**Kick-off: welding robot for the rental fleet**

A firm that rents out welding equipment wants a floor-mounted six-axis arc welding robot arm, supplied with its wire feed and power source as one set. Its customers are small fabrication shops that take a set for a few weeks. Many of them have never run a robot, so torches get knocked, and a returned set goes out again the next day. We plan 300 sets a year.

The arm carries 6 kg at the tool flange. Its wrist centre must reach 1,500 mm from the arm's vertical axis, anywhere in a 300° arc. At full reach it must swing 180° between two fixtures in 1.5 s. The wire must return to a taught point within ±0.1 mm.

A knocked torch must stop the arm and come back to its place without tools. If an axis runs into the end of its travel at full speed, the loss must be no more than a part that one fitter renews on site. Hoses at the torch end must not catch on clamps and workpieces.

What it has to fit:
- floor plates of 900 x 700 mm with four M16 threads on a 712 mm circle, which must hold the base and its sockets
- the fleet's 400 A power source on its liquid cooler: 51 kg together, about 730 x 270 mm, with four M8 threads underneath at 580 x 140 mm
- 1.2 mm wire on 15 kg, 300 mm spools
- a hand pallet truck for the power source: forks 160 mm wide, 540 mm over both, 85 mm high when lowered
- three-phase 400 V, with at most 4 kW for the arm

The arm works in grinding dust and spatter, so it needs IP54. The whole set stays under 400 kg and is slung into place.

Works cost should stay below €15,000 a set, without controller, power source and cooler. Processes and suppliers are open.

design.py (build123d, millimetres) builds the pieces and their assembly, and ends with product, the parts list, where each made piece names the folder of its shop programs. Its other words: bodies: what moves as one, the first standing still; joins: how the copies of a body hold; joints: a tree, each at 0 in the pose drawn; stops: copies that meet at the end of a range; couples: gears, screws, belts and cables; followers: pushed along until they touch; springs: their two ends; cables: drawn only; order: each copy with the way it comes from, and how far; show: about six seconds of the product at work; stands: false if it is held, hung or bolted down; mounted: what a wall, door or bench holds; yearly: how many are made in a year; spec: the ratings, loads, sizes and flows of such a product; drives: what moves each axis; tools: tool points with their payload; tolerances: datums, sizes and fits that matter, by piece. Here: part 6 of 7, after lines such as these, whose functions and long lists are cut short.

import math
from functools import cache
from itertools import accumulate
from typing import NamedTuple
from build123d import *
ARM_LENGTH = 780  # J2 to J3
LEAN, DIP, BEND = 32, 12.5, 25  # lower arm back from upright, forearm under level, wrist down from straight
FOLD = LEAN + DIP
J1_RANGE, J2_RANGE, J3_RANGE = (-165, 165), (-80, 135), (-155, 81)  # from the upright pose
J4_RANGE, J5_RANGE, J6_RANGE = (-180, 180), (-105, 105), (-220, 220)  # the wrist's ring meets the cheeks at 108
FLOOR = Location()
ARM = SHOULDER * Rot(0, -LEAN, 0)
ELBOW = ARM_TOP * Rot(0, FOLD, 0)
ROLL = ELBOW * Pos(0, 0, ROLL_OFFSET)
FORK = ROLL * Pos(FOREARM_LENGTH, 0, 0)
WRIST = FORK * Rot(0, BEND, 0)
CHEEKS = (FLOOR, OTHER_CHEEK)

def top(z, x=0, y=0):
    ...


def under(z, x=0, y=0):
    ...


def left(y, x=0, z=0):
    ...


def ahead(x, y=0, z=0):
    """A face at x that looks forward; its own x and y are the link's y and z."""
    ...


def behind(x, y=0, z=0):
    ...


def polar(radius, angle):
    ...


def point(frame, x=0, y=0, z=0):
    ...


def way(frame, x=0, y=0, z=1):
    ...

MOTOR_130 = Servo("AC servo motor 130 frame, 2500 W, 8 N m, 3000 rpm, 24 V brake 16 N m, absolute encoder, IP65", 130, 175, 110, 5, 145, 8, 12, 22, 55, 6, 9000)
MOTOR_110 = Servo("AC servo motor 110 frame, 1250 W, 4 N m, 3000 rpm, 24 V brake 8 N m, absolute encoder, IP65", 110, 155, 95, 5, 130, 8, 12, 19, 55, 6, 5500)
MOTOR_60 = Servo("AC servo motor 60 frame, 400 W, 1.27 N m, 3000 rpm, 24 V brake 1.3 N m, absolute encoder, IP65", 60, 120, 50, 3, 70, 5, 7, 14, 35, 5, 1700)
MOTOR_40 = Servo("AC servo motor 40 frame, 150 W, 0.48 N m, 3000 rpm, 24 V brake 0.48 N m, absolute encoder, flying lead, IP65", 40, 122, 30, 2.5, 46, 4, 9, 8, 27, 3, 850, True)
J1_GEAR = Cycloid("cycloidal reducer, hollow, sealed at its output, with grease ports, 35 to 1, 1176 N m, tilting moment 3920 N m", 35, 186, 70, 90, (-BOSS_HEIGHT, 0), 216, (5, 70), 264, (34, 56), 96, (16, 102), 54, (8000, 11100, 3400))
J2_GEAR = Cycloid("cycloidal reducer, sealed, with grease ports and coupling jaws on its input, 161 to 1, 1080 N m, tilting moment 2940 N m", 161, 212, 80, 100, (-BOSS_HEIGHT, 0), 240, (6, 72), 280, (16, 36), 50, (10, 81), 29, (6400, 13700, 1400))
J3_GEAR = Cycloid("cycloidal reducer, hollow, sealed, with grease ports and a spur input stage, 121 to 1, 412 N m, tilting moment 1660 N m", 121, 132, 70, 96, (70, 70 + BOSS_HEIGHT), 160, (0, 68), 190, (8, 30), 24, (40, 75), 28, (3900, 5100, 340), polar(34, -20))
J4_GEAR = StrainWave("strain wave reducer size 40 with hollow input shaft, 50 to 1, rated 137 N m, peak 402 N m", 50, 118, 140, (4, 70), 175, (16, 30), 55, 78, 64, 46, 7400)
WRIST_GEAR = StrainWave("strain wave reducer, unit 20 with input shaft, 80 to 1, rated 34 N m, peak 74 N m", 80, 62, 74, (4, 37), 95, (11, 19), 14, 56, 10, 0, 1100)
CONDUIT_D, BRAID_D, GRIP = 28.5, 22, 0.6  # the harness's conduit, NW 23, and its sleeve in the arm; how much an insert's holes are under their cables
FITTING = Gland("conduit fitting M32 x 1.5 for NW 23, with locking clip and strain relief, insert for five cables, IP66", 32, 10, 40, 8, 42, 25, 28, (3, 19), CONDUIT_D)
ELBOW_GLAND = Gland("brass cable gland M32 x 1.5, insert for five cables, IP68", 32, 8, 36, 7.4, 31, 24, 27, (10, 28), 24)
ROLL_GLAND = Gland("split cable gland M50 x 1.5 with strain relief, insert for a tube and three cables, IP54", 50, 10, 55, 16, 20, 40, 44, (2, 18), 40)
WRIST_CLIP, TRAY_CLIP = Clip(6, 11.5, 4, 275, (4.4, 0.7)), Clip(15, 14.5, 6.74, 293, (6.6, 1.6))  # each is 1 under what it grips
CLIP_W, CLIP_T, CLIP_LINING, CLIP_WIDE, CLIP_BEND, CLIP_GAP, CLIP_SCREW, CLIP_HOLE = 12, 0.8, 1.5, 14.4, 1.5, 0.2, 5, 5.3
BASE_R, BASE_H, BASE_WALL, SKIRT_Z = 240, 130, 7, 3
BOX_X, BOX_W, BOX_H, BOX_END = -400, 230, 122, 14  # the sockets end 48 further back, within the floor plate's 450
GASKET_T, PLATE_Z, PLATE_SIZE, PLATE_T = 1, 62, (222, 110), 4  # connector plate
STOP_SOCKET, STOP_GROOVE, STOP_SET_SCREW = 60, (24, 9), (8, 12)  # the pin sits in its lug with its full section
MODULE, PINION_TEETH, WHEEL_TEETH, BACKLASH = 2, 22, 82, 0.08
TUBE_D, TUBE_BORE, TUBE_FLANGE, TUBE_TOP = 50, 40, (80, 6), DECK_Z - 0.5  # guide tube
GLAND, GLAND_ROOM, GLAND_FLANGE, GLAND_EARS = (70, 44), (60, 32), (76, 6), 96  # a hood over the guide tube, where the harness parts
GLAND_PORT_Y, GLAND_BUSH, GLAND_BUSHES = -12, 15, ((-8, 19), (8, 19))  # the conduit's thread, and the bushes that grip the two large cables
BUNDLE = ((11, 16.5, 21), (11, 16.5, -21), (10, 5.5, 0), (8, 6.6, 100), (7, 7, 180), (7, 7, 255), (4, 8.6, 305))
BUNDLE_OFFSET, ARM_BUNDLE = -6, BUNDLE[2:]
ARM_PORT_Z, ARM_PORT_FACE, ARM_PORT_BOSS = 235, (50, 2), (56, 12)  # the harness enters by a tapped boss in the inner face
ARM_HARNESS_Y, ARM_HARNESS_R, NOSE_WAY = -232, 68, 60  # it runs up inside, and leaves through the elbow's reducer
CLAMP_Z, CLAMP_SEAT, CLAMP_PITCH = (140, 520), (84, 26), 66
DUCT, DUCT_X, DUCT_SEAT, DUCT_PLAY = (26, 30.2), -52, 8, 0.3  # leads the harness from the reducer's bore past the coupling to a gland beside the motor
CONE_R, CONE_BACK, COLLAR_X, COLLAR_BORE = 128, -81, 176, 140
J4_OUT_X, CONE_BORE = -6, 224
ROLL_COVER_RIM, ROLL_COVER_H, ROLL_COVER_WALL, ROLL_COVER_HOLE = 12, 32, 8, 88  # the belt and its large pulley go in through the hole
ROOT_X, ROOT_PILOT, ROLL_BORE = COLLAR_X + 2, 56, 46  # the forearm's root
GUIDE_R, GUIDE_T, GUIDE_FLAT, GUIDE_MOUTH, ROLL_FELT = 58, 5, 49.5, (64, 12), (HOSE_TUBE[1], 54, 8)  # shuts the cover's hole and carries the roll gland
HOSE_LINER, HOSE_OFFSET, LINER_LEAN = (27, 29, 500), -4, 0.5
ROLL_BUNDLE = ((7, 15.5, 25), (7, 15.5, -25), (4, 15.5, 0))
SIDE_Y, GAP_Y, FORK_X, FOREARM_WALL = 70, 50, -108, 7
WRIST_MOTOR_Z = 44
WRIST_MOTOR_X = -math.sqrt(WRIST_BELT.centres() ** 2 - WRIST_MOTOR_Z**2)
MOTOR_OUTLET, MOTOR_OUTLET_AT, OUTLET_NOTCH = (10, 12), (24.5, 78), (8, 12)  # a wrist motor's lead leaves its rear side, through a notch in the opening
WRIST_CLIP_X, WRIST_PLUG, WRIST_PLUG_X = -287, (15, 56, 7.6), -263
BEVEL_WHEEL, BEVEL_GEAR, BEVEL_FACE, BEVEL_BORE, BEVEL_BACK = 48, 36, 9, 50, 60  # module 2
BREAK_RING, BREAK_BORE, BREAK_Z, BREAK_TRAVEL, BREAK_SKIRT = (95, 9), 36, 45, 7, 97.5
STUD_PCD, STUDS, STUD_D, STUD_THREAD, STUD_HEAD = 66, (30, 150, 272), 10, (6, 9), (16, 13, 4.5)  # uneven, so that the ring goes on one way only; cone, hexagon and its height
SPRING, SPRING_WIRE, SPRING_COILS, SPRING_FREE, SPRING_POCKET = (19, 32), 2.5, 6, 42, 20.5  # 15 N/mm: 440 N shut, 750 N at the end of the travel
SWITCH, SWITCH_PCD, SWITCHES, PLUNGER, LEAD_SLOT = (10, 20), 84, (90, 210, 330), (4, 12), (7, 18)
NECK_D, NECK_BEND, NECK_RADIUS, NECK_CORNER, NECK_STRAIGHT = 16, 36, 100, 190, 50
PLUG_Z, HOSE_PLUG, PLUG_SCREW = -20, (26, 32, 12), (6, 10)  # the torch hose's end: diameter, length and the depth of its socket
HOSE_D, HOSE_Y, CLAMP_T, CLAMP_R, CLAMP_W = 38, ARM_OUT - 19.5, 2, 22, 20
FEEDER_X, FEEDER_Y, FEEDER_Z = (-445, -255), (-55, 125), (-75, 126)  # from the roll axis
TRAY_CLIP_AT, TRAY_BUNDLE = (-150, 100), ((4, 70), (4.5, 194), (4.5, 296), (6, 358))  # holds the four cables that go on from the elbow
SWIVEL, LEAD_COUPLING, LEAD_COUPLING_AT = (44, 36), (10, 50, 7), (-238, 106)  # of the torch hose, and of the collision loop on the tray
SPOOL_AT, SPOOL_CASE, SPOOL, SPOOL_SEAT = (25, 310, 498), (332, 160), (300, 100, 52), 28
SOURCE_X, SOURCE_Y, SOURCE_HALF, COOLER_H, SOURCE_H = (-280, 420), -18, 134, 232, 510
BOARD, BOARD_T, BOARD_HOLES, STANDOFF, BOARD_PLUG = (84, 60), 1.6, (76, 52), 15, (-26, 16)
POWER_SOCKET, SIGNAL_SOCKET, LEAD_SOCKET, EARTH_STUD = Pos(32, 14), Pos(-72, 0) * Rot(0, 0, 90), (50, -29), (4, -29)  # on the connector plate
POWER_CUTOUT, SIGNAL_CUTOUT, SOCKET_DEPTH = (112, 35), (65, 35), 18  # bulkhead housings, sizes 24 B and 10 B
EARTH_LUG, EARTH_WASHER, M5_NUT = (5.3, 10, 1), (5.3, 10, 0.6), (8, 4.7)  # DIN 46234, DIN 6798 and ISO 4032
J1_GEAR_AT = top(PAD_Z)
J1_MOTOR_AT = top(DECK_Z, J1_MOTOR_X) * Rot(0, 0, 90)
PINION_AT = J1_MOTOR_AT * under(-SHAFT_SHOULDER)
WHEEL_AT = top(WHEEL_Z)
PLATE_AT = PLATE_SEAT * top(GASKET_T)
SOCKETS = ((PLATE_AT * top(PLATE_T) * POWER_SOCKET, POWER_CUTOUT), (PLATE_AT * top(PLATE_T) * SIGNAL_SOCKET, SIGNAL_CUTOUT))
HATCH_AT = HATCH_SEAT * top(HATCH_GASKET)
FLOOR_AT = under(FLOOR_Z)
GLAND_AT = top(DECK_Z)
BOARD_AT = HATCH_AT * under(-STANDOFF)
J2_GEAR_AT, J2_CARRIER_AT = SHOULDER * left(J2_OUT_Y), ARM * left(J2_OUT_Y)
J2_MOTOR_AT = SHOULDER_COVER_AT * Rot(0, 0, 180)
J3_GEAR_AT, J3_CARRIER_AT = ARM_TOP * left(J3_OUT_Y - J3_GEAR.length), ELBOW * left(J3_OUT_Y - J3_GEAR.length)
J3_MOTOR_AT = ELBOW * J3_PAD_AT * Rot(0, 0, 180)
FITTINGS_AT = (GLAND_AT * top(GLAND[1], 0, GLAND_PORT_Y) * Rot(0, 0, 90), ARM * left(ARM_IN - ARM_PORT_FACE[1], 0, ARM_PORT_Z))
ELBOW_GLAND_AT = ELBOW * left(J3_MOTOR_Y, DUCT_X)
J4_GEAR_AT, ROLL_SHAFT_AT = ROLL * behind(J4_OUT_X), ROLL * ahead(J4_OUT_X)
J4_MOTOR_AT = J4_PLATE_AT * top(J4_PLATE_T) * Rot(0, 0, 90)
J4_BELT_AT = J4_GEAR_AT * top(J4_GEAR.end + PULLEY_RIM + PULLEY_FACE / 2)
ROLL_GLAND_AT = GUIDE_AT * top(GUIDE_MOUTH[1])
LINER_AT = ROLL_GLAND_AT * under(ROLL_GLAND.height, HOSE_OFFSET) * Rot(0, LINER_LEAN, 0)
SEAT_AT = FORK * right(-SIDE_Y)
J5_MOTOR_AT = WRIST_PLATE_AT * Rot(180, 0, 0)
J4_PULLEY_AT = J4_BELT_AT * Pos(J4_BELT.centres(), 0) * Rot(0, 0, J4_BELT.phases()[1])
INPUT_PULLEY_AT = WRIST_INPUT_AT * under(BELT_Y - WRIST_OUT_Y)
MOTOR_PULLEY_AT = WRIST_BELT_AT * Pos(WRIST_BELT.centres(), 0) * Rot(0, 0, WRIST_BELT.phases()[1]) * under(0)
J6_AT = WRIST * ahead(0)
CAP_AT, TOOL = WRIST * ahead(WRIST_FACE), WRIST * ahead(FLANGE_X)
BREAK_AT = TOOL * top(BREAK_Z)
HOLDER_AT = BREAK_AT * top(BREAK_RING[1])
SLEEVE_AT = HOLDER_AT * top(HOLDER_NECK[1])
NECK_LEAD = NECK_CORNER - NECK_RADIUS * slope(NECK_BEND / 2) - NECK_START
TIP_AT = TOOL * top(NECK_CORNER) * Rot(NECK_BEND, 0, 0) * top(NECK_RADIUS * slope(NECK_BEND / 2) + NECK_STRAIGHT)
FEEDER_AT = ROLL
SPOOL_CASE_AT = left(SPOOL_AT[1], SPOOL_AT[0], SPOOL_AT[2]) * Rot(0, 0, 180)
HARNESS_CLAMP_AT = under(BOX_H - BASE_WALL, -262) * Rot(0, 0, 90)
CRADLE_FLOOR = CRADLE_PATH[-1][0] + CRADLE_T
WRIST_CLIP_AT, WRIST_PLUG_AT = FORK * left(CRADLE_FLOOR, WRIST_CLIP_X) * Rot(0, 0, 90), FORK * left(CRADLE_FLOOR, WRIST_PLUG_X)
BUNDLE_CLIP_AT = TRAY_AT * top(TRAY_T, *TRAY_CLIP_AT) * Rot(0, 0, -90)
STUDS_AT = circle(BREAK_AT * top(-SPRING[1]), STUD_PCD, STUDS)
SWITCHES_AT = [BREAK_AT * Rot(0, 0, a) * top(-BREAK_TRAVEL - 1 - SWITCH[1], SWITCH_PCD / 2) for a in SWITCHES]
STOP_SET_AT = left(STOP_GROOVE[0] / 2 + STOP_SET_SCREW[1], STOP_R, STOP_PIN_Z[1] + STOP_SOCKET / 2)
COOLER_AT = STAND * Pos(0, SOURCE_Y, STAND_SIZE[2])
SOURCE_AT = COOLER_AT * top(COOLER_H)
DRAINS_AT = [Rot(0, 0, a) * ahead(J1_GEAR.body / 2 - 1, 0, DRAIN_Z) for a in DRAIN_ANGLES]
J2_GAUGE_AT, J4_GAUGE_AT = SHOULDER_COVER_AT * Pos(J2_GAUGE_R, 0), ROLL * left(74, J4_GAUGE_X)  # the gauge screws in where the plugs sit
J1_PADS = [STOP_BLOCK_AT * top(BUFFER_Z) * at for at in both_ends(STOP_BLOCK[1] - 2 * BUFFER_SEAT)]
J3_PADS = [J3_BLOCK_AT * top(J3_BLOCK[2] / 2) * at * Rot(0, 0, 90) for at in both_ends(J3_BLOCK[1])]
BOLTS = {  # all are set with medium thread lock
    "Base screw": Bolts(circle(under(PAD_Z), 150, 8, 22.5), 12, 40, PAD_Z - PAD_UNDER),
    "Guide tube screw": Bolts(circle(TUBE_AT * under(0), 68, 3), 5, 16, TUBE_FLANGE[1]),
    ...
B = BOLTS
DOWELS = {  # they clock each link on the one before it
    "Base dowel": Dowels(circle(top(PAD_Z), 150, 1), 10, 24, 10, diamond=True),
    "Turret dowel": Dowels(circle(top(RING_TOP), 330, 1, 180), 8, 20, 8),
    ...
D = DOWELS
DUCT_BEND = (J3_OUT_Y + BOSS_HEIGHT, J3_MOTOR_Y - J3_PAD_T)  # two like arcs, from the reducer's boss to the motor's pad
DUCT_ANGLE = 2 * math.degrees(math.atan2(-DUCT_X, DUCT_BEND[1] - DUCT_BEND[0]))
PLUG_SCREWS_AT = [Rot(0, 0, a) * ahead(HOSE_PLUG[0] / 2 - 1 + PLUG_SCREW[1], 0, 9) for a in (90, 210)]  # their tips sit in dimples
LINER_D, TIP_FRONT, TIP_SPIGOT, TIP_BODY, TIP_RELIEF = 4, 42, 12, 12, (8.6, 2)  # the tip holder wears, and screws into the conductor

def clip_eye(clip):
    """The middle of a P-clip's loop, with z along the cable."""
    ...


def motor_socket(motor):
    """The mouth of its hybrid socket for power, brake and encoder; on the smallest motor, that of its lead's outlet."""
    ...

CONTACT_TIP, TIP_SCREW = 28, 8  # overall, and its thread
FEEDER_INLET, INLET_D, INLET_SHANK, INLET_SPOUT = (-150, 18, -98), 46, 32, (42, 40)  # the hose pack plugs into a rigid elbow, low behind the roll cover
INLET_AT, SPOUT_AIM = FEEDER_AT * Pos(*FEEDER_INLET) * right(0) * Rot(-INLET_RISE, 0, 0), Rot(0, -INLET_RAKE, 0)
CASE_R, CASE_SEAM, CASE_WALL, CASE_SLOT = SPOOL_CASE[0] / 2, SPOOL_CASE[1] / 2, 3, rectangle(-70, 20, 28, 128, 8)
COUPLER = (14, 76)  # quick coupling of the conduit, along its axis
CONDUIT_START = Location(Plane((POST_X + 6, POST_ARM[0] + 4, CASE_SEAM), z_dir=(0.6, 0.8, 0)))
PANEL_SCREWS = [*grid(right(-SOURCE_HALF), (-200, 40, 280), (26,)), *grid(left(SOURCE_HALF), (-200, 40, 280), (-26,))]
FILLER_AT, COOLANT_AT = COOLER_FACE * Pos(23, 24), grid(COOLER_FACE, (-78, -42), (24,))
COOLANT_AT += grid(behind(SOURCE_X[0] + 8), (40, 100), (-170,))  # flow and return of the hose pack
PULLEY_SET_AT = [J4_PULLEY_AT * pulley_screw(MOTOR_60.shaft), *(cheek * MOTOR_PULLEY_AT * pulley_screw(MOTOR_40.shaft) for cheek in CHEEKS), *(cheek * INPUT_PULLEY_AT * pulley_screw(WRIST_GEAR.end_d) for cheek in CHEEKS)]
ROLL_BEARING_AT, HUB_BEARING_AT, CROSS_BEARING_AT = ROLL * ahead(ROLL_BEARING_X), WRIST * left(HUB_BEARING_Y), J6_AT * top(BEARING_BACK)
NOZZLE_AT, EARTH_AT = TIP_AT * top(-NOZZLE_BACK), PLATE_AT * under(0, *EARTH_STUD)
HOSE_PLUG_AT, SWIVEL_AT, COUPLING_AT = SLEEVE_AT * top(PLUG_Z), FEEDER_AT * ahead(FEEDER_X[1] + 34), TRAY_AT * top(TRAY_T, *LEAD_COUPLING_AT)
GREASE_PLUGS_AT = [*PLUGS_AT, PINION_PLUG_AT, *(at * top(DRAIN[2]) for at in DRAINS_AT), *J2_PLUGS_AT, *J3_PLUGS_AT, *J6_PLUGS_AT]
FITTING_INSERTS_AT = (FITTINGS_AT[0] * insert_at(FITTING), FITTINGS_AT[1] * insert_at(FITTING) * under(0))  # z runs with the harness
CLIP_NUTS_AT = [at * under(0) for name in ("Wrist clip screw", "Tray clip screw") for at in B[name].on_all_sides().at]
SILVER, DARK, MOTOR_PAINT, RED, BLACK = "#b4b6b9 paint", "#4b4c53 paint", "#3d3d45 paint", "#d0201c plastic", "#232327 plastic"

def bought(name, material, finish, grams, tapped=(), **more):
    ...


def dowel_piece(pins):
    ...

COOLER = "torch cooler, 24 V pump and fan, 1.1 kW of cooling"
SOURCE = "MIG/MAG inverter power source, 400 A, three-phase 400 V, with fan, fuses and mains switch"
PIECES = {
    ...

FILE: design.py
    "Cooler case": bought(COOLER, "PC-ABS", RED, 13500, B["Cooler screw"].threads(COOLER_AT)),
    "Cooler side panel": bought(COOLER, "steel", "#3b3d44 paint", 900),
    "Cooler panel screw": bought(COOLER, "steel", "zinc steel", 1.2),
    "Cooler filler cap": bought(COOLER, "PP", "#55565c plastic", 30),
    "Cooler coupling": bought(COOLER, "brass", "blackened steel", 20),
    "Cooler sight glass": bought(COOLER, "PC", "#d9c9b8 plastic", 10),
    "Power source case": bought(SOURCE, "PC-ABS", RED, 31000),
    "Power source side panel": bought(SOURCE, "steel", "#3b3d44 paint", 1800),
    "Power source panel screw": bought(SOURCE, "steel", "zinc steel", 1.2),
    "Power source handle": bought(SOURCE, "aluminium", "aluminium", 120),
    "Power source control panel": bought(SOURCE, "PC-ABS", "#3b3d44 plastic", 200),
    "Power source display": bought(SOURCE, "glass", "#dfe4ea plastic", 300),
    "Power source socket panel": bought(SOURCE, "PA6-GF30", BLACK, 400),
    **{name: {"bought": f"{bolts.standard} M{bolts.d}x{bolts.length}", "finish": "blackened steel" if "gear" in name or "Torch" in name else "zinc steel"} for name, bolts in BOLTS.items()},
    **{name: dowel_piece(pins) for name, pins in DOWELS.items()},
}
COUNT = {"Grease plug": len(GREASE_PLUGS_AT), "Stop buffer": 4, "Standoff": 4, "Clip nut": len(CLIP_NUTS_AT), "Feeder insulator": 4, "Cooler coupling": len(COOLANT_AT),
         **dict.fromkeys(["Collision switch", "Collision switch plunger"], len(SWITCHES)), **dict.fromkeys(["Breakaway spring", "Breakaway stud"], len(STUDS)),
         **dict.fromkeys(["Cooler panel screw", "Power source panel screw"], len(PANEL_SCREWS)),
         **dict.fromkeys(["Gauge plug", "Shoulder buffer", "Elbow coupling hub", "Drain pipe", "Hose plug set screw", "Cooler side panel", "Power source side panel", "Power source handle", "Stand side", "Stand runner",
                          "Cover gasket", "Forearm cover", "Reducer seat", "Wrist reducer housing", "Wrist motor plate", "Wrist belt", "Hose clamp", "Hose clamp lining",
                          "Harness gland bush", "Conduit fitting", "Conduit fitting insert", "Cable bracket", "Wrist clip", "Wrist clip lining", "Wrist lead coupling"], 2),
         **{name: len(bolts.heads()) for name, bolts in BOLTS.items()}, **{name: len(pins.at) for name, pins in DOWELS.items()}}


def copies(*names):
    """Every copy of these pieces; a name that ends in its number stands for that copy alone."""
    return [copy for name in names for copy in ([name] if name.rpartition("-")[2].isdigit() else [f"{name}-{k + 1}" for k in range(COUNT.get(name, 1))])]


def numbered(name, *numbers):
    return [f"{name}-{k}" for k in numbers]


def starting(word):
    return [name for name in PIECES if name.startswith(word) and name not in BOLTS]


def motor_fixed(motor, copy=1):
    return [f"Motor {motor.side} {part}-{copy}" for part in ("housing", "stator", "brake", "encoder")]


def motor_whole(motor, copy=1):
    return [*motor_fixed(motor, copy), f"Motor {motor.side} rotor-{copy}"]


def lined(name, copy=1):
    return [f"{name}-{copy}", f"{name} lining-{copy}"]


def with_insert(name, copy=1):
    return [f"{name}-{copy}", f"{name} insert-{copy}"]


NECK_PARTS = ["Torch neck", "Neck sleeve", "Neck insulation", "Neck conductor"]

BODIES = {
    "base": copies("Base"),
    "turret": copies("Turret", "Waist reducer case", "Waist ring", "Waist ring screw", "Waist O-ring", "Turret screw", "Centre gear bearing outer ring", "Guide tube seal", *numbered("Grease plug", *range(1, 8)), "Drain pipe", "Turret dowel",
                     "Harness gland", "Harness gland bush", "Gland screw", *with_insert("Conduit fitting"),
                     *motor_fixed(MOTOR_130), "Waist motor screw", "Stop pin", "Stop pin set screw",
                     "Shoulder reducer case", "Shoulder gear screw", "Shoulder cover", "Shoulder buffer", "Shoulder cover dowel", "Gauge plug-1", "Shoulder cover screw", *motor_fixed(MOTOR_130, 2), "Shoulder motor screw",
                     "Spool bracket", "Spool bracket screw", "Spool case", "Spool case screw", "Conduit coupling", "Wire spool", "Spool nut", "Spool lid"),
    "centre gear": copies("Centre gear", "Waist reducer input", "Centre gear screw", "Centre gear bearing inner ring"),
    "waist rotor": copies("Motor 130 rotor-1", "Waist pinion", "Pinion washer", "Pinion screw"),
    "shoulder rotor": copies("Motor 130 rotor-2", *starting("Shoulder coupling"), "Shoulder coupling screw", "Shoulder reducer input"),
    "lower arm": copies("Lower arm", "Arm slot plug", "Arm window plug", "Shoulder reducer carrier", "Shoulder stop dog", "Shoulder stop dowel", "Shoulder stop screw", "Arm root dowel", "Arm root screw", "Arm blanking screw", *starting("Hose clamp"), "Hose clamp screw", *with_insert("Conduit fitting", 2),
                        "Elbow reducer case", "Arm hub screw", *numbered("Grease plug", 8, 9), "Elbow stop block", "Elbow stop dowel", "Elbow stop screw", *numbered("Stop buffer", 3, 4)),
    "elbow": copies("Elbow housing", "Elbow reducer carrier", "Elbow bell", "Elbow gear screw", "Elbow gear dowel", "Bell dowel", "Gauge plug-2", "Bell screw", *motor_fixed(MOTOR_110), "Elbow motor screw",
                    "Roll reducer housing", "Roll gear screw", "Roll bearing outer ring", "Roll seal", "Roll belt", "Roll cover", "Hose guide", "Hose guide screw", "Roll felt ring", "Roll cover screw", "Roll motor plate", "Roll plate screw", *motor_fixed(MOTOR_60), "Roll motor screw",
                    "Elbow duct", *with_insert("Elbow gland"), *with_insert("Roll gland"), "Hose liner", *lined("Tray clip"), "Tray clip screw", "Clip nut-3",
                    "Feeder tray", "Collision lead coupling", "Feeder tray screw", "Feeder insulator", "Feeder screw", *starting("Wire feeder"), "Accessory plate", "Accessory plate screw"),
    "elbow rotor": copies("Motor 110 rotor", *starting("Elbow coupling"), "Elbow coupling screw", "Elbow reducer input"),
    "roll input": copies("Roll reducer input", "Roll input pulley", "Roll pulley screw"),
    "roll rotor": copies("Motor 60 rotor", "Roll motor pulley", "Pulley set screw-1"),
    "forearm": copies("Forearm", "Hose apron", "Cheek seal", "Forearm dowel", "Roll reducer output", "Roll shaft", "Roll shaft screw", "Hose tube", "Roll bearing inner ring", "Forearm screw", "Cover gasket", "Forearm cover", "Forearm cover screw", "Reducer seat", "Gear seat screw",
                      "Wrist reducer housing", "Wrist gear screw", "Wrist motor plate", "Wrist plate screw", *motor_fixed(MOTOR_40), *motor_fixed(MOTOR_40, 2), "Wrist motor screw", "Wrist belt",
                      "Cable bracket", "Cable bracket screw", *starting("Wrist clip"), "Wrist clip screw", *numbered("Clip nut", 1, 2), "Wrist lead coupling"),
    **{f"{axis} input": copies(f"Wrist reducer input-{k}", f"Wrist input pulley-{k}", f"Pulley set screw-{k + 3}") for k, axis in ((1, "bend"), (2, "twist"))},
    **{f"{axis} rotor": copies(f"Motor 40 rotor-{k}", f"Wrist motor pulley-{k}", f"Pulley set screw-{k + 1}") for k, axis in ((1, "bend"), (2, "twist"))},
    "wrist": copies("Wrist body", "Tail seal", *numbered("Grease plug", 10, 11), "Wrist dowel", "Wrist reducer output-1", "Wrist body screw", "Hub bearing outer ring", "Flange bearing outer ring", "Bearing shim", "Wrist cap", "Wrist cap screw", "Flange seal"),
    "gear hub": copies("Gear hub", "Wrist reducer output-2", "Gear hub screw", "Gear hub dowel", "Bevel shim", "Bevel wheel", "Hub bearing inner ring"),
    "torch mount": copies("Tool flange", "Bevel gear", "Flange bearing inner ring", "Flange nut", "Torch adapter", "Torch adapter dowel", "Torch adapter screw", "Torch blanking screw", "Breakaway stud", "Breakaway spring", "Collision switch"),
    "torch": copies("Breakaway ring", "Torch holder", "Torch holder dowel", "Torch holder screw", "Torch hose plug", "Hose plug set screw", "Neck pin", *NECK_PARTS, "Torch nut", "Tip holder", "Contact tip", "Nozzle insulator", "Gas nozzle"),
    **{f"plunger {k + 1}": [plunger] for k, plunger in enumerate(copies("Collision switch plunger"))},
}
DOWEL_SEATS = {"Base dowel": "Base", "Turret dowel": "Waist ring", "Shoulder cover dowel": "Turret", "Shoulder stop dowel": "Shoulder stop dog", "Arm root dowel": "Lower arm", "Elbow stop dowel": "Elbow stop block",
               "Elbow gear dowel": "Elbow bell", "Bell dowel": "Elbow housing", "Forearm dowel": "Roll shaft", "Wrist dowel": "Wrist reducer output-1", "Gear hub dowel": "Wrist reducer output-2",
               "Torch adapter dowel": "Torch adapter", "Torch holder dowel": "Breakaway ring"}

JOINS = [
    *[[buffer, f"{piece}-1", "glue"] for buffer, piece in zip(copies("Stop buffer", "Shoulder buffer"), ["Stop block"] * 2 + ["Elbow stop block"] * 2 + ["Shoulder cover"] * 2)],
    *[[*copies(*pair), "press"] for pair in (
        ("Centre gear bearing inner ring", "Centre gear"), ("Guide tube seal", "Turret"), ("Roll bearing inner ring", "Roll shaft"), ("Roll seal", "Elbow housing"),
        ("Bevel wheel", "Gear hub"), ("Hub bearing outer ring", "Wrist body"), ("Bevel gear", "Tool flange"), ("Flange bearing inner ring", "Tool flange"), ("Flange seal", "Wrist cap"), ("Tail seal", "Wrist body"),
        ("Cheek seal", "Wrist reducer housing-2"), ("Roll felt ring", "Hose guide"), ("Neck pin", "Torch holder"))],
    *[[pin, *copies(piece), "press"] for name, piece in DOWEL_SEATS.items() for pin in copies(name)],
    *[[f"Wrist lead coupling-{k}", f"Cable bracket-{k}", "glue"] for k in (1, 2)],
    *[[*copies(*pair), "glue"] for pair in (("Hose apron", "Forearm"), ("Floor seal", "Floor cover"), ("Collision lead coupling", "Feeder tray"), ("Arm slot plug", "Lower arm"), ("Arm window plug", "Lower arm"))],
    ["Hub bearing inner ring-1", "Gear hub-1", "glue"],  # the hub slides in; a weak retaining compound keeps the ring from creeping
    *[[*lined("Hose clamp", k), "clamp"] for k in (1, 2)],
    *[[*copies(*pair), "clamp"] for pair in (
        ("Shoulder coupling hub", "Motor 130 rotor-2"), ("Elbow coupling hub-1", "Motor 110 rotor"), ("Elbow coupling hub-2", "Elbow reducer input"))],
    ["Hose liner-1", "Roll gland insert-1", "press"],
    *[[switch, "Torch adapter-1", "glue"] for switch in copies("Collision switch")],
    *[[f"Stand side-{k}", part, "weld"] for k in (1, 2) for part in ("Stand deck-1", f"Stand runner-{k}")],  # MAG stitch welds, inside
    ["Power source case-1", "Cooler case-1", "rests"],
]


def hinge(name, on, moves, frame, travel=None, drawn=0):
    """About a frame's z axis."""
    return {"name": name, "type": "hinge", "on": on, "moves": moves, "at": point(frame), "axis": way(frame)} | ({"range": [end - drawn for end in travel]} if travel else {})


def inner_hinge(body, on, frame):
    return hinge(body, on, body, frame)


def gives_back(name, moves, frame):
    return {"name": name, "type": "slide", "on": "torch mount", "moves": moves, "at": point(frame), "axis": way(frame), "range": [-BREAK_TRAVEL, 0]}


JOINTS = [
    hinge("waist", "base", "turret", J1_GEAR_AT, J1_RANGE),
    hinge("shoulder", "turret", "lower arm", J2_GEAR_AT, J2_RANGE, -LEAN),
    hinge("elbow", "lower arm", "elbow", J3_GEAR_AT, J3_RANGE, FOLD),
    hinge("roll", "elbow", "forearm", ROLL_SHAFT_AT, J4_RANGE),
    hinge("bend", "forearm", "wrist", FORK * left(0), J5_RANGE, BEND),
    hinge("twist", "wrist", "torch mount", CROSS_BEARING_AT, J6_RANGE),
    gives_back("breakaway", "torch", BREAK_AT),
    *[gives_back(f"plunger {k + 1}", f"plunger {k + 1}", at * top(SWITCH[1])) for k, at in enumerate(SWITCHES_AT)],
    inner_hinge("centre gear", "turret", WHEEL_AT),
    inner_hinge("waist rotor", "turret", J1_MOTOR_AT),
    inner_hinge("shoulder rotor", "turret", J2_MOTOR_AT),
    inner_hinge("elbow rotor", "elbow", J3_MOTOR_AT),
    inner_hinge("roll input", "elbow", J4_BELT_AT),
    inner_hinge("roll rotor", "elbow", J4_PULLEY_AT),
    inner_hinge("gear hub", "wrist", HUB_BEARING_AT),
    *[inner_hinge(f"{axis} {part}", "forearm", cheek * at) for axis, cheek in zip(("bend", "twist"), CHEEKS) for part, at in (("input", INPUT_PULLEY_AT), ("rotor", MOTOR_PULLEY_AT))],
]
STOPS = [{"joint": "breakaway", "at": at, "between": ["Breakaway ring-1", piece]} for at, piece in ((0, "Breakaway stud-1"), (-BREAK_TRAVEL, "Torch adapter-1"))]
SPRINGS = [{"copy": spring, "from": ["torch mount", point(at)], "to": ["torch", point(at, z=SPRING[1])]} for spring, at in zip(copies("Breakaway spring"), STUDS_AT)]
FOLLOWERS = [{"joint": f"plunger {k + 1}", "between": [plunger, "Breakaway ring-1"], "toward": 1} for k, plunger in enumerate(copies("Collision switch plunger"))]


def geared(follows, drive, ratio, *between, **how):
    return {"follows": follows, "drive": drive, "between": copies(*between), **how} | ({"ratio": ratio} if ratio else {})

COUPLES = [
    geared("centre gear", "waist", J1_GEAR.ratio, "Waist reducer input", "Waist reducer carrier", unit=True),
    geared("waist rotor", "centre gear", -WHEEL_TEETH / PINION_TEETH, "Waist pinion", "Centre gear"),
    geared("shoulder rotor", "shoulder", J2_GEAR.ratio, "Shoulder reducer input", "Shoulder reducer carrier", unit=True),
    geared("elbow rotor", "elbow", J3_GEAR.ratio, "Elbow reducer input", "Elbow reducer carrier", unit=True),
    geared("roll input", "roll", J4_GEAR.ratio, "Roll reducer input", "Roll reducer output", unit=True),
    geared("roll rotor", "roll input", None, "Roll motor pulley", "Roll input pulley", belt="Roll belt-1"),
    geared("gear hub", "twist", -BEVEL_GEAR / BEVEL_WHEEL, "Bevel wheel", "Bevel gear"),
    geared("bend input", "bend", -WRIST_GEAR.ratio, "Wrist reducer input-1", "Wrist reducer output-1", unit=True),
    geared("twist input", "gear hub", WRIST_GEAR.ratio, "Wrist reducer input-2", "Wrist reducer output-2", unit=True),
    *[geared(f"{axis} rotor", f"{axis} input", None, f"Wrist motor pulley-{k}", f"Wrist input pulley-{k}", belt=f"Wrist belt-{k}") for k, axis in ((1, "bend"), (2, "twist"))],
]


def drive(joint, motor, copy, rated, peak, speed):
    return {"joint": joint, "by": [f"Motor {motor.side} {part}-{copy}" for part in ("stator", "rotor")], "rated": rated, "peak": peak, "speed": speed, "brake": True}


# Motor torque x ratio x efficiency, and the motor's speed at the axis's top speed; the large motors run to 5000 rpm, the small ones to 6000.
#   waist 8 x 130 x 0.8, 3480 rpm; shoulder 8 x 161 x 0.8, 4290 rpm; elbow 4 x 121 x 0.8, 3230 rpm;
#   roll 1.27 x 100 x 0.65, 5000 rpm; bend 0.48 x 96 x 0.7, 4800 rpm; twist 0.48 x 72 x 0.66, 5400 rpm.
# The bend's peak is its reducer's limit, and the twist is held to what its bevel pair bears; each N m of twist takes 1.33 from the bend.
DRIVES = [
    drive("waist", MOTOR_130, 1, 800, 2200, 160),
    drive("shoulder", MOTOR_130, 2, 1000, 2600, 160),
    drive("elbow", MOTOR_110, 1, 380, 1000, 160),
    drive("roll", MOTOR_60, 1, 80, 240, 300),
    drive("bend", MOTOR_40, 1, 32, 74, 300),
    drive("twist", MOTOR_40, 2, 15, 45, 450) | {"with": "bend"},
]


# ---------------------------------------------------------------- cables
def on(body, frame, *places):
    """Points of a cable: x, y, z in a link's frame, and its direction there if that is fixed."""
    return [(body, Vector(point(frame, *p[:3])), Vector(way(frame, *p[3:])) if p[3:] else None) for p in places]


def plugged(body, mouth, leaving=False):
    return on(body, mouth, (0, 0, 0, 0, 0, 1 if leaving else -1))


def headings(points):
    chords = [(b[1] - a[1]).normalized() for a, b in zip(points, points[1:])]
    return [(p[2] or a + b).normalized() for p, a, b in zip(points, [chords[0], *chords], [*chords, chords[-1]])]


def beside(trunk, radius, angle, start=ahead(0), end=None):
    """The points of one cable in a bundle. Its angle counts from the x axis of start, and winds evenly to that of end."""
    ways, across, sides = headings(trunk), start.x_axis.direction, []
    across = (across - ways[0] * across.dot(ways[0])).normalized()
    for before, along in zip([ways[0], *ways], ways):
        across = across - (before + along) * (across.dot(along) / (1 + before.dot(along)))
        sides.append(across)
    wind = across.get_signed_angle(end.x_axis.direction, ways[-1]) if end else 0
    runs = [0, *accumulate((b[1] - a[1]).length for a, b in zip(trunk, trunk[1:]))]
    places = [polar(radius, angle + wind * run / runs[-1]) for run in runs]
    return [(body, at + side * u + along.cross(side) * v, along) for (body, at, _), along, side, (u, v) in zip(trunk, ways, sides, places)]


def cable(d, points, finish="black rubber"):
    return {"d": d, "finish": finish, "through": [[body, [round(v, 1) for v in at], [round(v, 3) for v in along]] for (body, at, _), along in zip(points, headings(points))]}


def in_insert(body, frame, place, *heights):
    """A cable's points in its own hole of an insert; the frame's z runs with the harness."""
    return on(body, frame, *((*polar(*place), z, 0, 0, 1) for z in heights))


CLAMPED_AT = [(HARNESS_CLAMP_AT.position.X + side * CLAMP_W / 2, BOX_H - BASE_WALL - CLAMP_R, 1, 0, 0) for side in (-1, 1)]
BASE_RUN = on("base", FLOOR, *((x, BUNDLE_OFFSET, *rest) for x, *rest in (*CLAMPED_AT, (-150, 62), (-60, 54), (0, 112, 0, 0, 1)))) + on("turret", FLOOR, (0, BUNDLE_OFFSET, TUBE_TOP - 10, 0, 0, 1))
# From the turret to the arm the harness lies in a corrugated conduit, locked into a screwed fitting at each end; it is 880 long, as the shoulder's far end asks
SHOULDER_LOOP = [*plugged("turret", FITTINGS_AT[0] * top(FITTING.height), True),
                 *on("turret", FLOOR, (-36, 71, 497, -0.45, 0.77, 0.45), (-134, 160, 580, -0.62, 0.14, 0.77), (-158, 96, 707, 0.45, -0.73, 0.51)),
                 *on("lower arm", ARM, (-142, 12, 344, 0.65, -0.24, -0.72), (-42, -25, 255, 0.73, -0.53, -0.43)), *plugged("lower arm", FITTINGS_AT[1] * top(FITTING.height))]
CONDUIT = [*plugged("turret", FITTINGS_AT[0] * top(FITTING.insert_at[1] + 1), True), *SHOULDER_LOOP, *plugged("lower arm", FITTINGS_AT[1] * top(FITTING.insert_at[1] + 1))]
# In the arm it wears a braided sleeve, and passes the elbow on its axis. It is gripped with the elbow in the middle of its range, and twists 118 degrees each way over 850
ARM_RUN = [*plugged("lower arm", FITTINGS_AT[1] * top(FITTING.insert_at[0])),
           *on("lower arm", ARM, (0, ARM_HARNESS_Y + ARM_HARNESS_R, ARM_PORT_Z, 0, -1, 0), *((0, ARM_HARNESS_Y, z, 0, 0, 1) for z in (ARM_PORT_Z + ARM_HARNESS_R, 440, 580, ARM_LENGTH - ARM_HARNESS_R)),
               (0, ARM_HARNESS_Y + ARM_HARNESS_R, ARM_LENGTH, 0, 1, 0)),
           *on("elbow", ELBOW, (0, DUCT_BEND[0], 0, 0, 1, 0), (DUCT_X / 2, sum(DUCT_BEND) / 2, 0, *polar(1, 90 + DUCT_ANGLE), 0), (DUCT_X, DUCT_BEND[1], 0, 0, 1, 0)),
           *plugged("elbow", ELBOW_GLAND_AT * top(ELBOW_GLAND.insert_at[0]), True)]


def behind_socket(socket, x, y=0):
    return plugged("base", SOCKETS[socket][0] * under(-SOCKET_DEPTH, x, y), True)


def to_turret(number, place):
    """A large cable, from the power socket to its bush in the turret's hood."""
    return behind_socket(POWER, place) + beside(BASE_RUN, *BUNDLE[number][1:]) + on("turret", GLAND_AT, *((*GLAND_BUSHES[number], z, 0, 0, 1) for z in (GLAND_ROOM[1], GLAND[1])))


def to_elbow(number, socket, x):
    """A cable from a socket on the connector plate to the mouth of the elbow's gland."""
    place = BUNDLE[number][1:]
    return (behind_socket(socket, x) + beside(BASE_RUN, *place) + in_insert("turret", FITTINGS_AT[0], place, -FITTING.reach) + beside(SHOULDER_LOOP, *place, *FITTING_INSERTS_AT)
            + beside(ARM_RUN, *place, FITTING_INSERTS_AT[1], ELBOW_GLAND_AT) + in_insert("elbow", ELBOW_GLAND_AT, place, ELBOW_GLAND.height))


def to_tray(number, socket, x):
    """And on, through the clip on the tray."""
    trunk = plugged("elbow", ELBOW_GLAND_AT * top(ELBOW_GLAND.height), True) + on("elbow", ELBOW, (-86, 110, 29, -0.88, 0, 0.48))
    return (to_elbow(number, socket, x) + beside(trunk, *BUNDLE[number][1:], ELBOW_GLAND_AT)[1:]
            + in_insert("elbow", BUNDLE_CLIP_AT * clip_eye(TRAY_CLIP) * Rot(0, 0, 180), TRAY_BUNDLE[number - 3], -CLIP_W / 2, CLIP_W / 2))


def through_roll(number):
    """From the roll gland along the hose's liner; the twist is taken between the gland and the clips in the forearm, 500 apart."""
    d, radius, angle = ROLL_BUNDLE[number]
    beside_liner = polar((HOSE_LINER[1] + d) / 2 + 0.5, angle)
    return in_insert("elbow", ROLL * ahead(0), (radius, angle), CONE_BACK - ROLL_COVER_H - GUIDE_MOUTH[1] - ROLL_GLAND.height, J4_OUT_X) + on("forearm", ROLL, (ROOT_X + 30, *beside_liner, 1, 0, 0))


def into_clip(cheek):
    return in_insert("forearm", cheek * WRIST_CLIP_AT * clip_eye(WRIST_CLIP), (0, 0), -CLIP_W / 2, CLIP_W / 2) + plugged("forearm", cheek * WRIST_PLUG_AT * behind(0, 0, WRIST_PLUG[2]))


def motor_lead(cheek):
    bend = (WRIST_MOTOR_X - MOTOR_OUTLET_AT[0], CRADLE_FLOOR + WRIST_PLUG[2], WRIST_MOTOR_Z / 2, -0.05, 0.05, -1)
    return plugged("forearm", cheek * J5_MOTOR_AT * motor_socket(MOTOR_40), True) + on("forearm", cheek * FORK, bend) + plugged("forearm", cheek * WRIST_PLUG_AT * ahead(WRIST_PLUG[1], 0, WRIST_PLUG[2]))


def switch_lead(at, side, leaving):
    return plugged("torch mount", at * behind(-SWITCH[0] / 2, 1.2 * side, SWITCH[1] - 2), leaving)


# Above the upper clamp the pack is free. It arches high over the elbow's axis, with the slack that the opened elbow asks, and drops into the feeder's inlet
HOSE_PACK = (plugged("base", SOURCE_AT * behind(SOURCE_X[0], 70, 120), True) + on("base", SOURCE_AT, (-420, 70, 30), (-510, 50, -210))
             + on("base", FLOOR, (-2140, 572, 60), (-1400, 430, 45), (-800, 330, 45), (-590, 140, 50), (-560, -20, 55), (-455, -160, 95), (-239, -245, 144))
             + on("turret", FLOOR, (115, HOSE_Y, 192), (292, HOSE_Y, 300), (314, HOSE_Y, 460)) + on("lower arm", ARM, *((0, HOSE_Y, z, 0, 0, 1) for z in CLAMP_Z), (0, HOSE_Y, CLAMP_Z[1] + CLAMP_W / 2, 0, 0, 1))
             + on("lower arm", ARM, (13, -309, 616, 0.29, -0.59, 0.76), (52, -369, 665, 0.62, -0.67, 0.41), (110, -409, 728, 0.52, -0.13, 0.85), (145, -392, 809, 0.21, 0.48, 0.85),
                  (142, -340, 870, -0.27, 0.76, 0.59), (41, -236, 948, -0.71, 0.53, 0.46))
             + on("elbow", ELBOW, (-155, -169, 148, -0.48, 0.86, 0.18), (-175, -79, 146, 0.03, 0.96, -0.27)) + plugged("elbow", INLET_AT * SPOUT_AIM * top(INLET_SPOUT[1])))
POWER, SIGNAL = 0, 1

# Supply. The cabinet is not part of the set: its leads end at the two sockets on the connector plate.
#   Drive bus, 320 V DC from three-phase mains, capped by the controller at 4 kW in all; one drive a motor, through the power socket and its earth pole:
#     on its 40 A poles waist and shoulder, 11 A rated, 33 A peak, 4 x 2.5 mm2, and elbow, 6 A, 18 A peak, 4 x 1.5 mm2;
#     on its 16 A poles roll, 2.6 A, 8 A peak, 4 x 0.75 mm2, and bend and twist, 1.5 A, 4.5 A peak, 4 x 0.5 mm2.
#   24 V, 4 A, from the cabinet's brake outputs through the signal socket: six spring brakes on one return pole, a pair in each motor's hybrid cable.
#     With the drives off, a hold-to-run release in the cabinet lifts one brake at a time.
#   5 V, 1 A, from the drives through the signal socket: six absolute encoders, two screened pairs in each hybrid cable.
#   3.6 V, 0.4 mA, from the lithium cell on the battery board: holds the encoders' turn counts, a pair in each hybrid cable.
#   24 V, 10 mA, from the cabinet's shock sensor input through the signal socket: the three collision switches in series. They are no part of the stop chain.
#     An open loop stops the arm under control and puts out the arc; with the pendant's sensor release and its enabling switch held, the arm is jogged clear at teach speed.
#   The stop buttons and the enabling switch have their own two-channel chain in the cabinet, to ISO 10218-1: it cuts the drives and drops the brakes, and does not enter the arm.
#   Earth: from the power socket to the stud on the connector plate, and through each motor's fourth core to its link. The cabinet fuses every rail.
#   24 V, 4 A, from the power source's fused cooler socket: the cooler's pump and fan.
#   Welding current (400 A), gas and the feeder's 42 V, 3 A come from the power source through the hose pack.
#     Coolant, 1 l/min at 3 bar, joins the pack behind the cooler, passes the feeder, its swivel and the torch hose to the neck's front end, and comes back round the power cable.
#     The work lead, the mains lead and the gas bottle belong to the cell.
#   The control lead joins the power source's robot interface to the welder socket, which is wired to the signal socket.
# Each hybrid cable is drawn to the power socket alone; its brake and encoder cores branch to the signal socket
CABLES = [
    cable(BUNDLE[0][0], to_turret(0, -44) + on("turret", FLOOR, (-3, 50, 380), (8, 118, 410), (-49, 160, 442)) + plugged("turret", J1_MOTOR_AT * motor_socket(MOTOR_130))),
    cable(BUNDLE[1][0], to_turret(1, -28) + on("turret", FLOOR, (30, 50, 395), (95, 135, 475)) + plugged("turret", J2_MOTOR_AT * motor_socket(MOTOR_130))),
    cable(BUNDLE[2][0], to_elbow(2, POWER, -12) + on("elbow", ELBOW, (-71, 148, -2, 0, 1, 0.1)) + plugged("elbow", J3_MOTOR_AT * motor_socket(MOTOR_110))),
    cable(BUNDLE[3][0], to_tray(3, POWER, 6) + on("elbow", ELBOW, (-204, 91, 62)) + plugged("elbow", J4_MOTOR_AT * motor_socket(MOTOR_60))),
    cable(BUNDLE[4][0], to_tray(4, POWER, 34) + on("elbow", ROLL, (-200, 62, -85), (-184, 34, -18)) + through_roll(0) + on("forearm", FORK, (-385, 12, 24, 1, 0, 0), (-322, 21, 4)) + into_clip(CHEEKS[0])),
    cable(BUNDLE[5][0], to_tray(5, POWER, 20) + on("elbow", ROLL, (-190, 68, -88), (-178, 30, -32)) + through_roll(1) + on("forearm", FORK, (-385, 0, -22), (-322, -21, -4)) + into_clip(CHEEKS[1])),
    *[cable(BUNDLE[4][0], motor_lead(cheek)) for cheek in CHEEKS],
    # collision loop: out along one core, through the three switches, and back along the other; the torch mount's lead unplugs on the tray
    cable(BUNDLE[6][0], to_tray(6, SIGNAL, -6) + plugged("elbow", COUPLING_AT * ahead(LEAD_COUPLING[1], 0, LEAD_COUPLING[2]))),
    cable(BUNDLE[6][0], plugged("elbow", COUPLING_AT * behind(0, 0, LEAD_COUPLING[2]), True) + on("elbow", ROLL, (-258, 80, -118), (-222, 48, -95), (-170, 46, -44), (-168, 32, -10)) + through_roll(2)
          + on("forearm", FORK, (-370, 15, -9), (-290, 8, -16, 1, 0, 0), (FORK_X - 50, 15, 0, 1, 0, 0)) + on("wrist", WRIST, (90, 15, 0, 1, 0, 0))
          + on("torch mount", TOOL, (11, 11, -15), (0, 16, 18, 0, 0, 1), (0, 30, 32, 0, 1, 0)) + plugged("torch mount", SWITCHES_AT[0] * behind(-SWITCH[0] / 2, 0, SWITCH[1] - 5))),
    *[cable(2, switch_lead(a, 1, True) + on("torch mount", a * top(SWITCH[1] - 2, -SWITCH_PCD / 2), (21.5, 1.2, 0, -1, 0, 0), (*polar(16, 30), 0, *polar(1, 120), 0), (*polar(16, 90), 0, -1, 0, 0), (*polar(21.5, 117), 0, *polar(1, 120), 0)) + switch_lead(b, -1, False))
      for a, b in zip(SWITCHES_AT, SWITCHES_AT[1:] + SWITCHES_AT[:1])],
    # battery lead, with a loop that lets the hatch come out
    cable(5, behind_socket(SIGNAL, -18) + on("base", FLOOR, (-354, 62, 38), (-300, 30, 32), (-240, 40, 42), (-250, 66, 70), (-315, 52, 80)) + plugged("base", BOARD_AT * top(BOARD_T, *BOARD_PLUG))),
    cable(3, behind_socket(SIGNAL, -26, 10) + on("base", PLATE_AT, (-48, -30, -34), (22, -33, -34)) + plugged("base", PLATE_AT * under(PLATE_T - 12, *LEAD_SOCKET))),
    cable(3, behind_socket(POWER, -50, 12) + on("base", PLATE_AT, (-22, -12, -26), (-22, -27, -12)) + plugged("base", EARTH_AT * behind(-EARTH_LUG[1] / 2, 0, 1.6)), "#9bbf2a plastic"),
    # torch hose, through its liner, the forearm and the wrist; it is free from behind the apron to the middle of the tool flange, and bends there on 75 or more
    cable(24, plugged("elbow", SWIVEL_AT * top(SWIVEL[1]), True) + in_insert("elbow", LINER_AT, (0, 0), 0, HOSE_LINER[2]) + on("forearm", FORK, (FORK_X - 50, 0, 0, 1, 0, 0))
          + on("wrist", WRIST, (90, 0, 0, 1, 0, 0)) + plugged("torch", HOSE_PLUG_AT * under(-HOSE_PLUG[1]))),
    # the torch hose's steel liner, which leads the wire on through the neck to the contact tip
    cable(LINER_D, plugged("torch", HOSE_PLUG_AT * top(-HOSE_PLUG[1]), True) + plugged("torch", SLEEVE_AT * top(NECK_LEAD), True) + plugged("torch", TIP_AT * top(-NECK_STRAIGHT), True) + plugged("torch", TIP_AT * under(TIP_FRONT - TIP_SCREW)), "steel"),
    cable(CONDUIT_D, CONDUIT),
    cable(BRAID_D, ARM_RUN),
    cable(HOSE_D, HOSE_PACK),
    # coolant hoses, flow and return
    *[cable(9, plugged("base", COOLER_AT * at * top(6), True) + on("base", COOLER_AT, (-400, at.position.Y, 140)) + beside(HOSE_PACK, 8, angle)[2:]) for at, angle in zip(COOLANT_AT[2:], (180, 0))],
    # the cooler's supply
    cable(7, plugged("base", SOURCE_AT * behind(SOURCE_X[0], -30, 40), True) + on("base", SOURCE_AT, (-322, -30, 0, 0, 0, -1)) + plugged("base", COOLER_AT * behind(SOURCE_X[0] + 8, -30, 190))),
    # welding wire, from the spool to the post
    cable(1.2, on("turret", SPOOL_CASE_AT, (*polar(SPOOL[0] / 2 - 10, 102), CASE_SEAM)) + plugged("turret", SPOOL_CASE_AT * CONDUIT_START * under(-24)), "copper"),
    # wire conduit; it bows out behind the arm, and is 2200 long for the arm's low reach
    cable(10, plugged("turret", SPOOL_CASE_AT * CONDUIT_START * top(COUPLER[1]), True) + on("turret", FLOOR, (-135, 390, 835)) + on("lower arm", FLOOR, (-610, 410, 1020))
          + on("elbow", FLOOR, (-1150, 395, 1275), (-1225, 310, 1395), (-1120, 195, 1460), (-845, 55, 1465)) + plugged("elbow", FEEDER_AT * behind(FEEDER_X[0] - 14))),
    # control lead
    cable(12, plugged("base", SOURCE_AT * behind(SOURCE_X[0], -105, 260), True) + on("base", SOURCE_AT, (-350, -112, 125), (-385, -112, -70), (-440, -112, -195))
          + on("base", FLOOR, (-2050, 610, 60), (-1400, 500, 40), (-780, 400, 40), (-530, 200, 45), (-492, 20, 44)) + plugged("base", PLATE_AT * top(PLATE_T + 14, *LEAD_SOCKET))),
]


# ---------------------------------------------------------------- order of assembly
def put(names, frame=None, travel=0, sign=1):
    """Pieces that come in along a frame's z axis."""
    names = [names] if isinstance(names, str) else names
    return {"put": names if names[0][0] == "@" else copies(*names)} | ({"from": way(frame, z=sign), "travel": travel} if frame else {})


def screwed(name, side=0):
    bolts = B[name]
    count = len(bolts.at)
    return put([f"{name}-{side * count + k + 1}" for k in range(count)], bolts.heads()[side * count], bolts.length + 5)


def pinned(name):
    return put(name, D[name].at[0], D[name].length + 2)


def plugs(*numbers):
    return [put(f"Grease plug-{k}", GREASE_PLUGS_AT[k - 1], 12) for k in numbers]


def fitted(name, steps, frame, travel, sign=1):
    """A group that is built on the bench, and then put in."""
    return [{"group": name, "steps": steps}, put(f"@{name}", frame, travel, sign)]


def unit(name):
    return [f"{name} reducer {part}" for part in ("case", "carrier", "input")]


def wave_unit(name, copy=1):
    return [f"{name} reducer {part}-{copy}" for part in ("housing", "output", "input")]


def rings(name):
    return [f"{name} bearing inner ring", f"{name} bearing outer ring"]


def wrist_reducer(k):
    return [put(f"Reducer seat-{k + 1}"), put(wave_unit("Wrist", k + 1), CHEEKS[k] * SEAT_AT, 50, -1), screwed("Wrist gear screw", k)]


def wrist_drive(k):
    out, n = CHEEKS[k] * SEAT_AT, k + 1
    motor = [put(motor_whole(MOTOR_40, n)), put(f"Wrist motor plate-{n}", out, 35), screwed("Wrist motor screw", k), put(f"Wrist motor pulley-{n}", out, 25), put(f"Pulley set screw-{n + 1}", PULLEY_SET_AT[n], 10)]
    return [put(f"Wrist input pulley-{n}", out, 25), put(f"Pulley set screw-{n + 3}", PULLEY_SET_AT[n + 2], 10), *fitted(f"wrist motor {n}", motor, out, 130), screwed("Wrist plate screw", k),
            put(f"Wrist belt-{n}") | {"in_place": "wound"}]


def wrist_cable(k):
    """The clip is closed on the cable outside the window; the plug goes in behind the window's front edge."""
    out, n = CHEEKS[k] * WRIST_PLUG_AT, k + 1
    bracket = [put(f"Cable bracket-{n}"), put(lined("Wrist clip", n), out, 10), screwed("Wrist clip screw", k), put(f"Clip nut-{n}", out, 10, -1)]
    return [*fitted(f"cable bracket {n}", bracket, out, 65), screwed("Cable bracket screw", k), put(f"Wrist lead coupling-{n}") | {"path": [way(out, z=14), way(out, -22, 0, 0), way(out, z=45)]}]


def wrist_cover(k):
    out = CHEEKS[k] * SEAT_AT
    return [put(f"Cover gasket-{k + 1}", out, 35), put(f"Forearm cover-{k + 1}", out, 35), screwed("Forearm cover screw", k)]


def coupled_motor(motor, copy, name):
    """The jaws find each other as the motor goes into its pilot."""
    return [put(motor_whole(motor, copy)), put(f"{name} coupling hub-1", LEFT, 55, -1), screwed(f"{name} coupling screw"), put(f"{name} coupling spider", LEFT, 40, -1)]


LEFT, FORWARD = left(0), ROLL_SHAFT_AT
WAIST_STEPS = [
    put("Base"), pinned("Base dowel"),
    *fitted("waist reducer", [put(unit("Waist")), *fitted("guide tube", [put("Guide tube"), put("Guide tube O-ring", FLOOR, 165)], FLOOR, 170, -1), screwed("Guide tube screw")], FLOOR, 20), screwed("Base screw"),
    *fitted("stop block", [put("Stop block"), put("Stop buffer-1", J1_PADS[0], 10), put("Stop buffer-2", J1_PADS[1], 10)], FLOOR, 20), screwed("Stop block screw"),
    put("Waist ring", FLOOR, 160), screwed("Waist ring screw"), put("Waist O-ring", FLOOR, 75), pinned("Turret dowel"), *(put(f"Drain pipe-{k + 1}", at, 60) for k, at in enumerate(DRAINS_AT)),
    put("Centre gear", FLOOR, 65), screwed("Centre gear screw"), put(rings("Centre gear"), FLOOR, 35),
    put("Turret", FLOOR, 80), screwed("Turret screw"), put("Guide tube seal", FLOOR, 20), *plugs(1, 2, 3, 4, 5),
    put(starting("Harness gland"), FLOOR, 10), screwed("Gland screw"), put(with_insert("Conduit fitting"), FLOOR, 15),
    *fitted("waist motor", [put(motor_whole(MOTOR_130)), put("Waist pinion", PINION_AT, 55), put("Pinion washer", PINION_AT, 10), screwed("Pinion screw")], FLOOR, 75), screwed("Waist motor screw"),
    put("Stop pin") | {"path": [[0, 0, -STOP_SOCKET - 2], [120, 0, 0]]}, put("Stop pin set screw", STOP_SET_AT, 20),
    put(with_insert("Harness clamp"), HARNESS_CLAMP_AT, 120), screwed("Harness clamp screw"), put("Connector plate gasket", PLATE_AT, 10),
    *fitted("connector plate", [put("Connector plate"), put(["Power socket", "Signal socket"], PLATE_AT, 25), screwed("Socket screw"), put("Welder socket", PLATE_AT, 20), put("Welder socket nut", PLATE_AT, 15, -1),
                                screwed("Earth screw"), put("Earth lug", EARTH_AT, 12), put("Earth washer", EARTH_AT, 12), put("Earth nut", EARTH_AT, 12)], PLATE_AT, 30), screwed("Connector plate screw"),
    put("Hatch gasket", HATCH_AT, 10),
    *fitted("battery hatch", [put("Battery hatch"), put("Standoff", BOARD_AT, 10), screwed("Standoff screw"), put("Encoder battery board", BOARD_AT, 15), screwed("Board screw")], HATCH_AT, 45), screwed("Hatch screw"),
    *fitted("floor cover", [put("Floor cover"), put("Floor seal", FLOOR, 10)], FLOOR_AT, 25), screwed("Floor cover screw"),
]
SHOULDER_STEPS = [
    put(unit("Shoulder"), LEFT, 130, -1), screwed("Shoulder gear screw"), *plugs(6, 7),
    *fitted("shoulder dog", [put("Shoulder stop dog"), pinned("Shoulder stop dowel")], LEFT, 55), screwed("Shoulder stop screw"), pinned("Shoulder cover dowel"),
    *fitted("shoulder cover", [put("Shoulder cover"), put("Shoulder buffer", LEFT, 45, -1)], LEFT, 60), screwed("Shoulder cover screw"), put("Gauge plug-1", J2_GAUGE_AT, 12),
    *fitted("shoulder motor", coupled_motor(MOTOR_130, 2, "Shoulder"), LEFT, 90), screwed("Shoulder motor screw"),
    *fitted("lower arm", [put("Lower arm"), put(with_insert("Conduit fitting", 2), LEFT, 15), pinned("Arm root dowel"),
                          *fitted("elbow stop", [put("Elbow stop block"), pinned("Elbow stop dowel"), put("Stop buffer-3", J3_PADS[0], 10), put("Stop buffer-4", J3_PADS[1], 10)], LEFT, 20),
                          screwed("Elbow stop screw"), *plugs(8, 9)], LEFT, 30, -1),
    screwed("Arm root screw"), screwed("Arm blanking screw"),
]
ELBOW_STEPS = [
    put("Elbow housing"), pinned("Bell dowel"), put("Gauge plug-2", J4_GAUGE_AT, 12),
    *fitted("roll drive", [put("Roll shaft"), pinned("Forearm dowel"), put("Hose tube", FORWARD, 25, -1), put(wave_unit("Roll"), FORWARD, 120, -1), screwed("Roll shaft screw")], FORWARD, 280, -1),
    # The bearing goes on first, and lines the shaft up before the reducer is screwed down.
    put(rings("Roll"), FORWARD, 40), screwed("Roll gear screw"), put("Roll seal", FORWARD, 20), put("Roll cover", FORWARD, 45, -1), screwed("Roll cover screw"),
    *fitted("roll motor", [put(motor_whole(MOTOR_60)), put("Roll motor plate", FORWARD, 45), screwed("Roll motor screw"), put("Roll motor pulley", FORWARD, 25), put("Pulley set screw-1", PULLEY_SET_AT[0], 10)], FORWARD, 45, -1),
    # With the motor slid inward, the belt goes through the cover's hole onto the open end of the motor's pulley; it is tensioned in full view.
    put("Roll input pulley", FORWARD, 40, -1), screwed("Roll pulley screw"), put("Roll belt") | {"in_place": "wound"}, screwed("Roll plate screw"),
    *fitted("hose guide", [put("Hose guide"), put("Roll felt ring", FORWARD, 12)], FORWARD, 15, -1), screwed("Hose guide screw"),
    *fitted("elbow reducer", [put(unit("Elbow")), *fitted("bell", [put("Elbow bell"), pinned("Elbow gear dowel")], LEFT, 80), screwed("Elbow gear screw"),
                              put("Elbow duct", LEFT, 110), put("Elbow coupling hub-2", LEFT, 100), screwed("Elbow coupling screw", 1)], LEFT, 125, -1),
    screwed("Bell screw"), put(with_insert("Elbow gland"), LEFT, 15),
]
FOREARM_STEPS = [
    put("Forearm", FORWARD, 20), screwed("Forearm screw"), put("Hose apron", FORWARD, 210),
    *fitted("wrist", [put("Wrist body"), put("Tail seal", J6_AT, 95), put(rings("Hub"), LEFT, 30), *plugs(10, 11), put("Bearing shim", J6_AT, 20),
                      *fitted("tool flange", [put("Tool flange"), put(rings("Flange"), J6_AT, 100, -1), put("Flange nut", J6_AT, 85, -1), put("Bevel gear", J6_AT, 35, -1)], J6_AT, 100),
                      *fitted("wrist cap", [put("Wrist cap"), put("Flange seal", J6_AT, 12)], J6_AT, 30), screwed("Wrist cap screw")], J6_AT, 180),
    *fitted("bend reducer", [*wrist_reducer(0), pinned("Wrist dowel")], LEFT, 45, -1), screwed("Gear seat screw"), screwed("Wrist body screw"),
    *fitted("twist reducer", [*wrist_reducer(1), put("Cheek seal", LEFT, 15, -1), pinned("Gear hub dowel"), put("Bevel shim", LEFT, 10, -1),
                              *fitted("gear hub", [put("Gear hub"), put("Bevel wheel", LEFT, 25, -1)], LEFT, 10, -1), screwed("Gear hub screw")], LEFT, 55), screwed("Gear seat screw", 1),
    *wrist_drive(0), *wrist_drive(1), put(with_insert("Roll gland"), ROLL_GLAND_AT, 15), put("Hose liner", LINER_AT, HOSE_LINER[2] + 10, -1),
    *wrist_cable(0), *wrist_cable(1), *wrist_cover(0), *wrist_cover(1),
]
TORCH_STEPS = [
    *fitted("torch adapter", [put("Torch adapter"), pinned("Torch adapter dowel"), *(put([f"Collision switch-{k}", f"Collision switch plunger-{k}"], TOOL, 35) for k in (1, 2, 3))], TOOL, 15), screwed("Torch adapter screw"), screwed("Torch blanking screw"),
    put("Breakaway spring", TOOL, 40), *fitted("breakaway ring", [put("Breakaway ring"), pinned("Torch holder dowel")], TOOL, 10), put("Breakaway stud", TOOL, 55),
    *fitted("torch holder", [put("Torch holder"), put("Neck pin", TOOL, 10), put("Torch hose plug", TOOL, 35, -1), *(put(f"Hose plug set screw-{k + 1}", HOLDER_AT * at, 35) for k, at in enumerate(PLUG_SCREWS_AT))], TOOL, 15),
    screwed("Torch holder screw"),
    *fitted("torch neck", [put(NECK_PARTS), put("Torch nut") | {"along": "Torch neck-1"},
                           *fitted("tip holder", [put("Tip holder"), put("Nozzle insulator", TIP_AT, 30, -1)], TIP_AT, 20), put("Contact tip", TIP_AT, 15), put("Gas nozzle", TIP_AT, 95)], TOOL, 40),
]
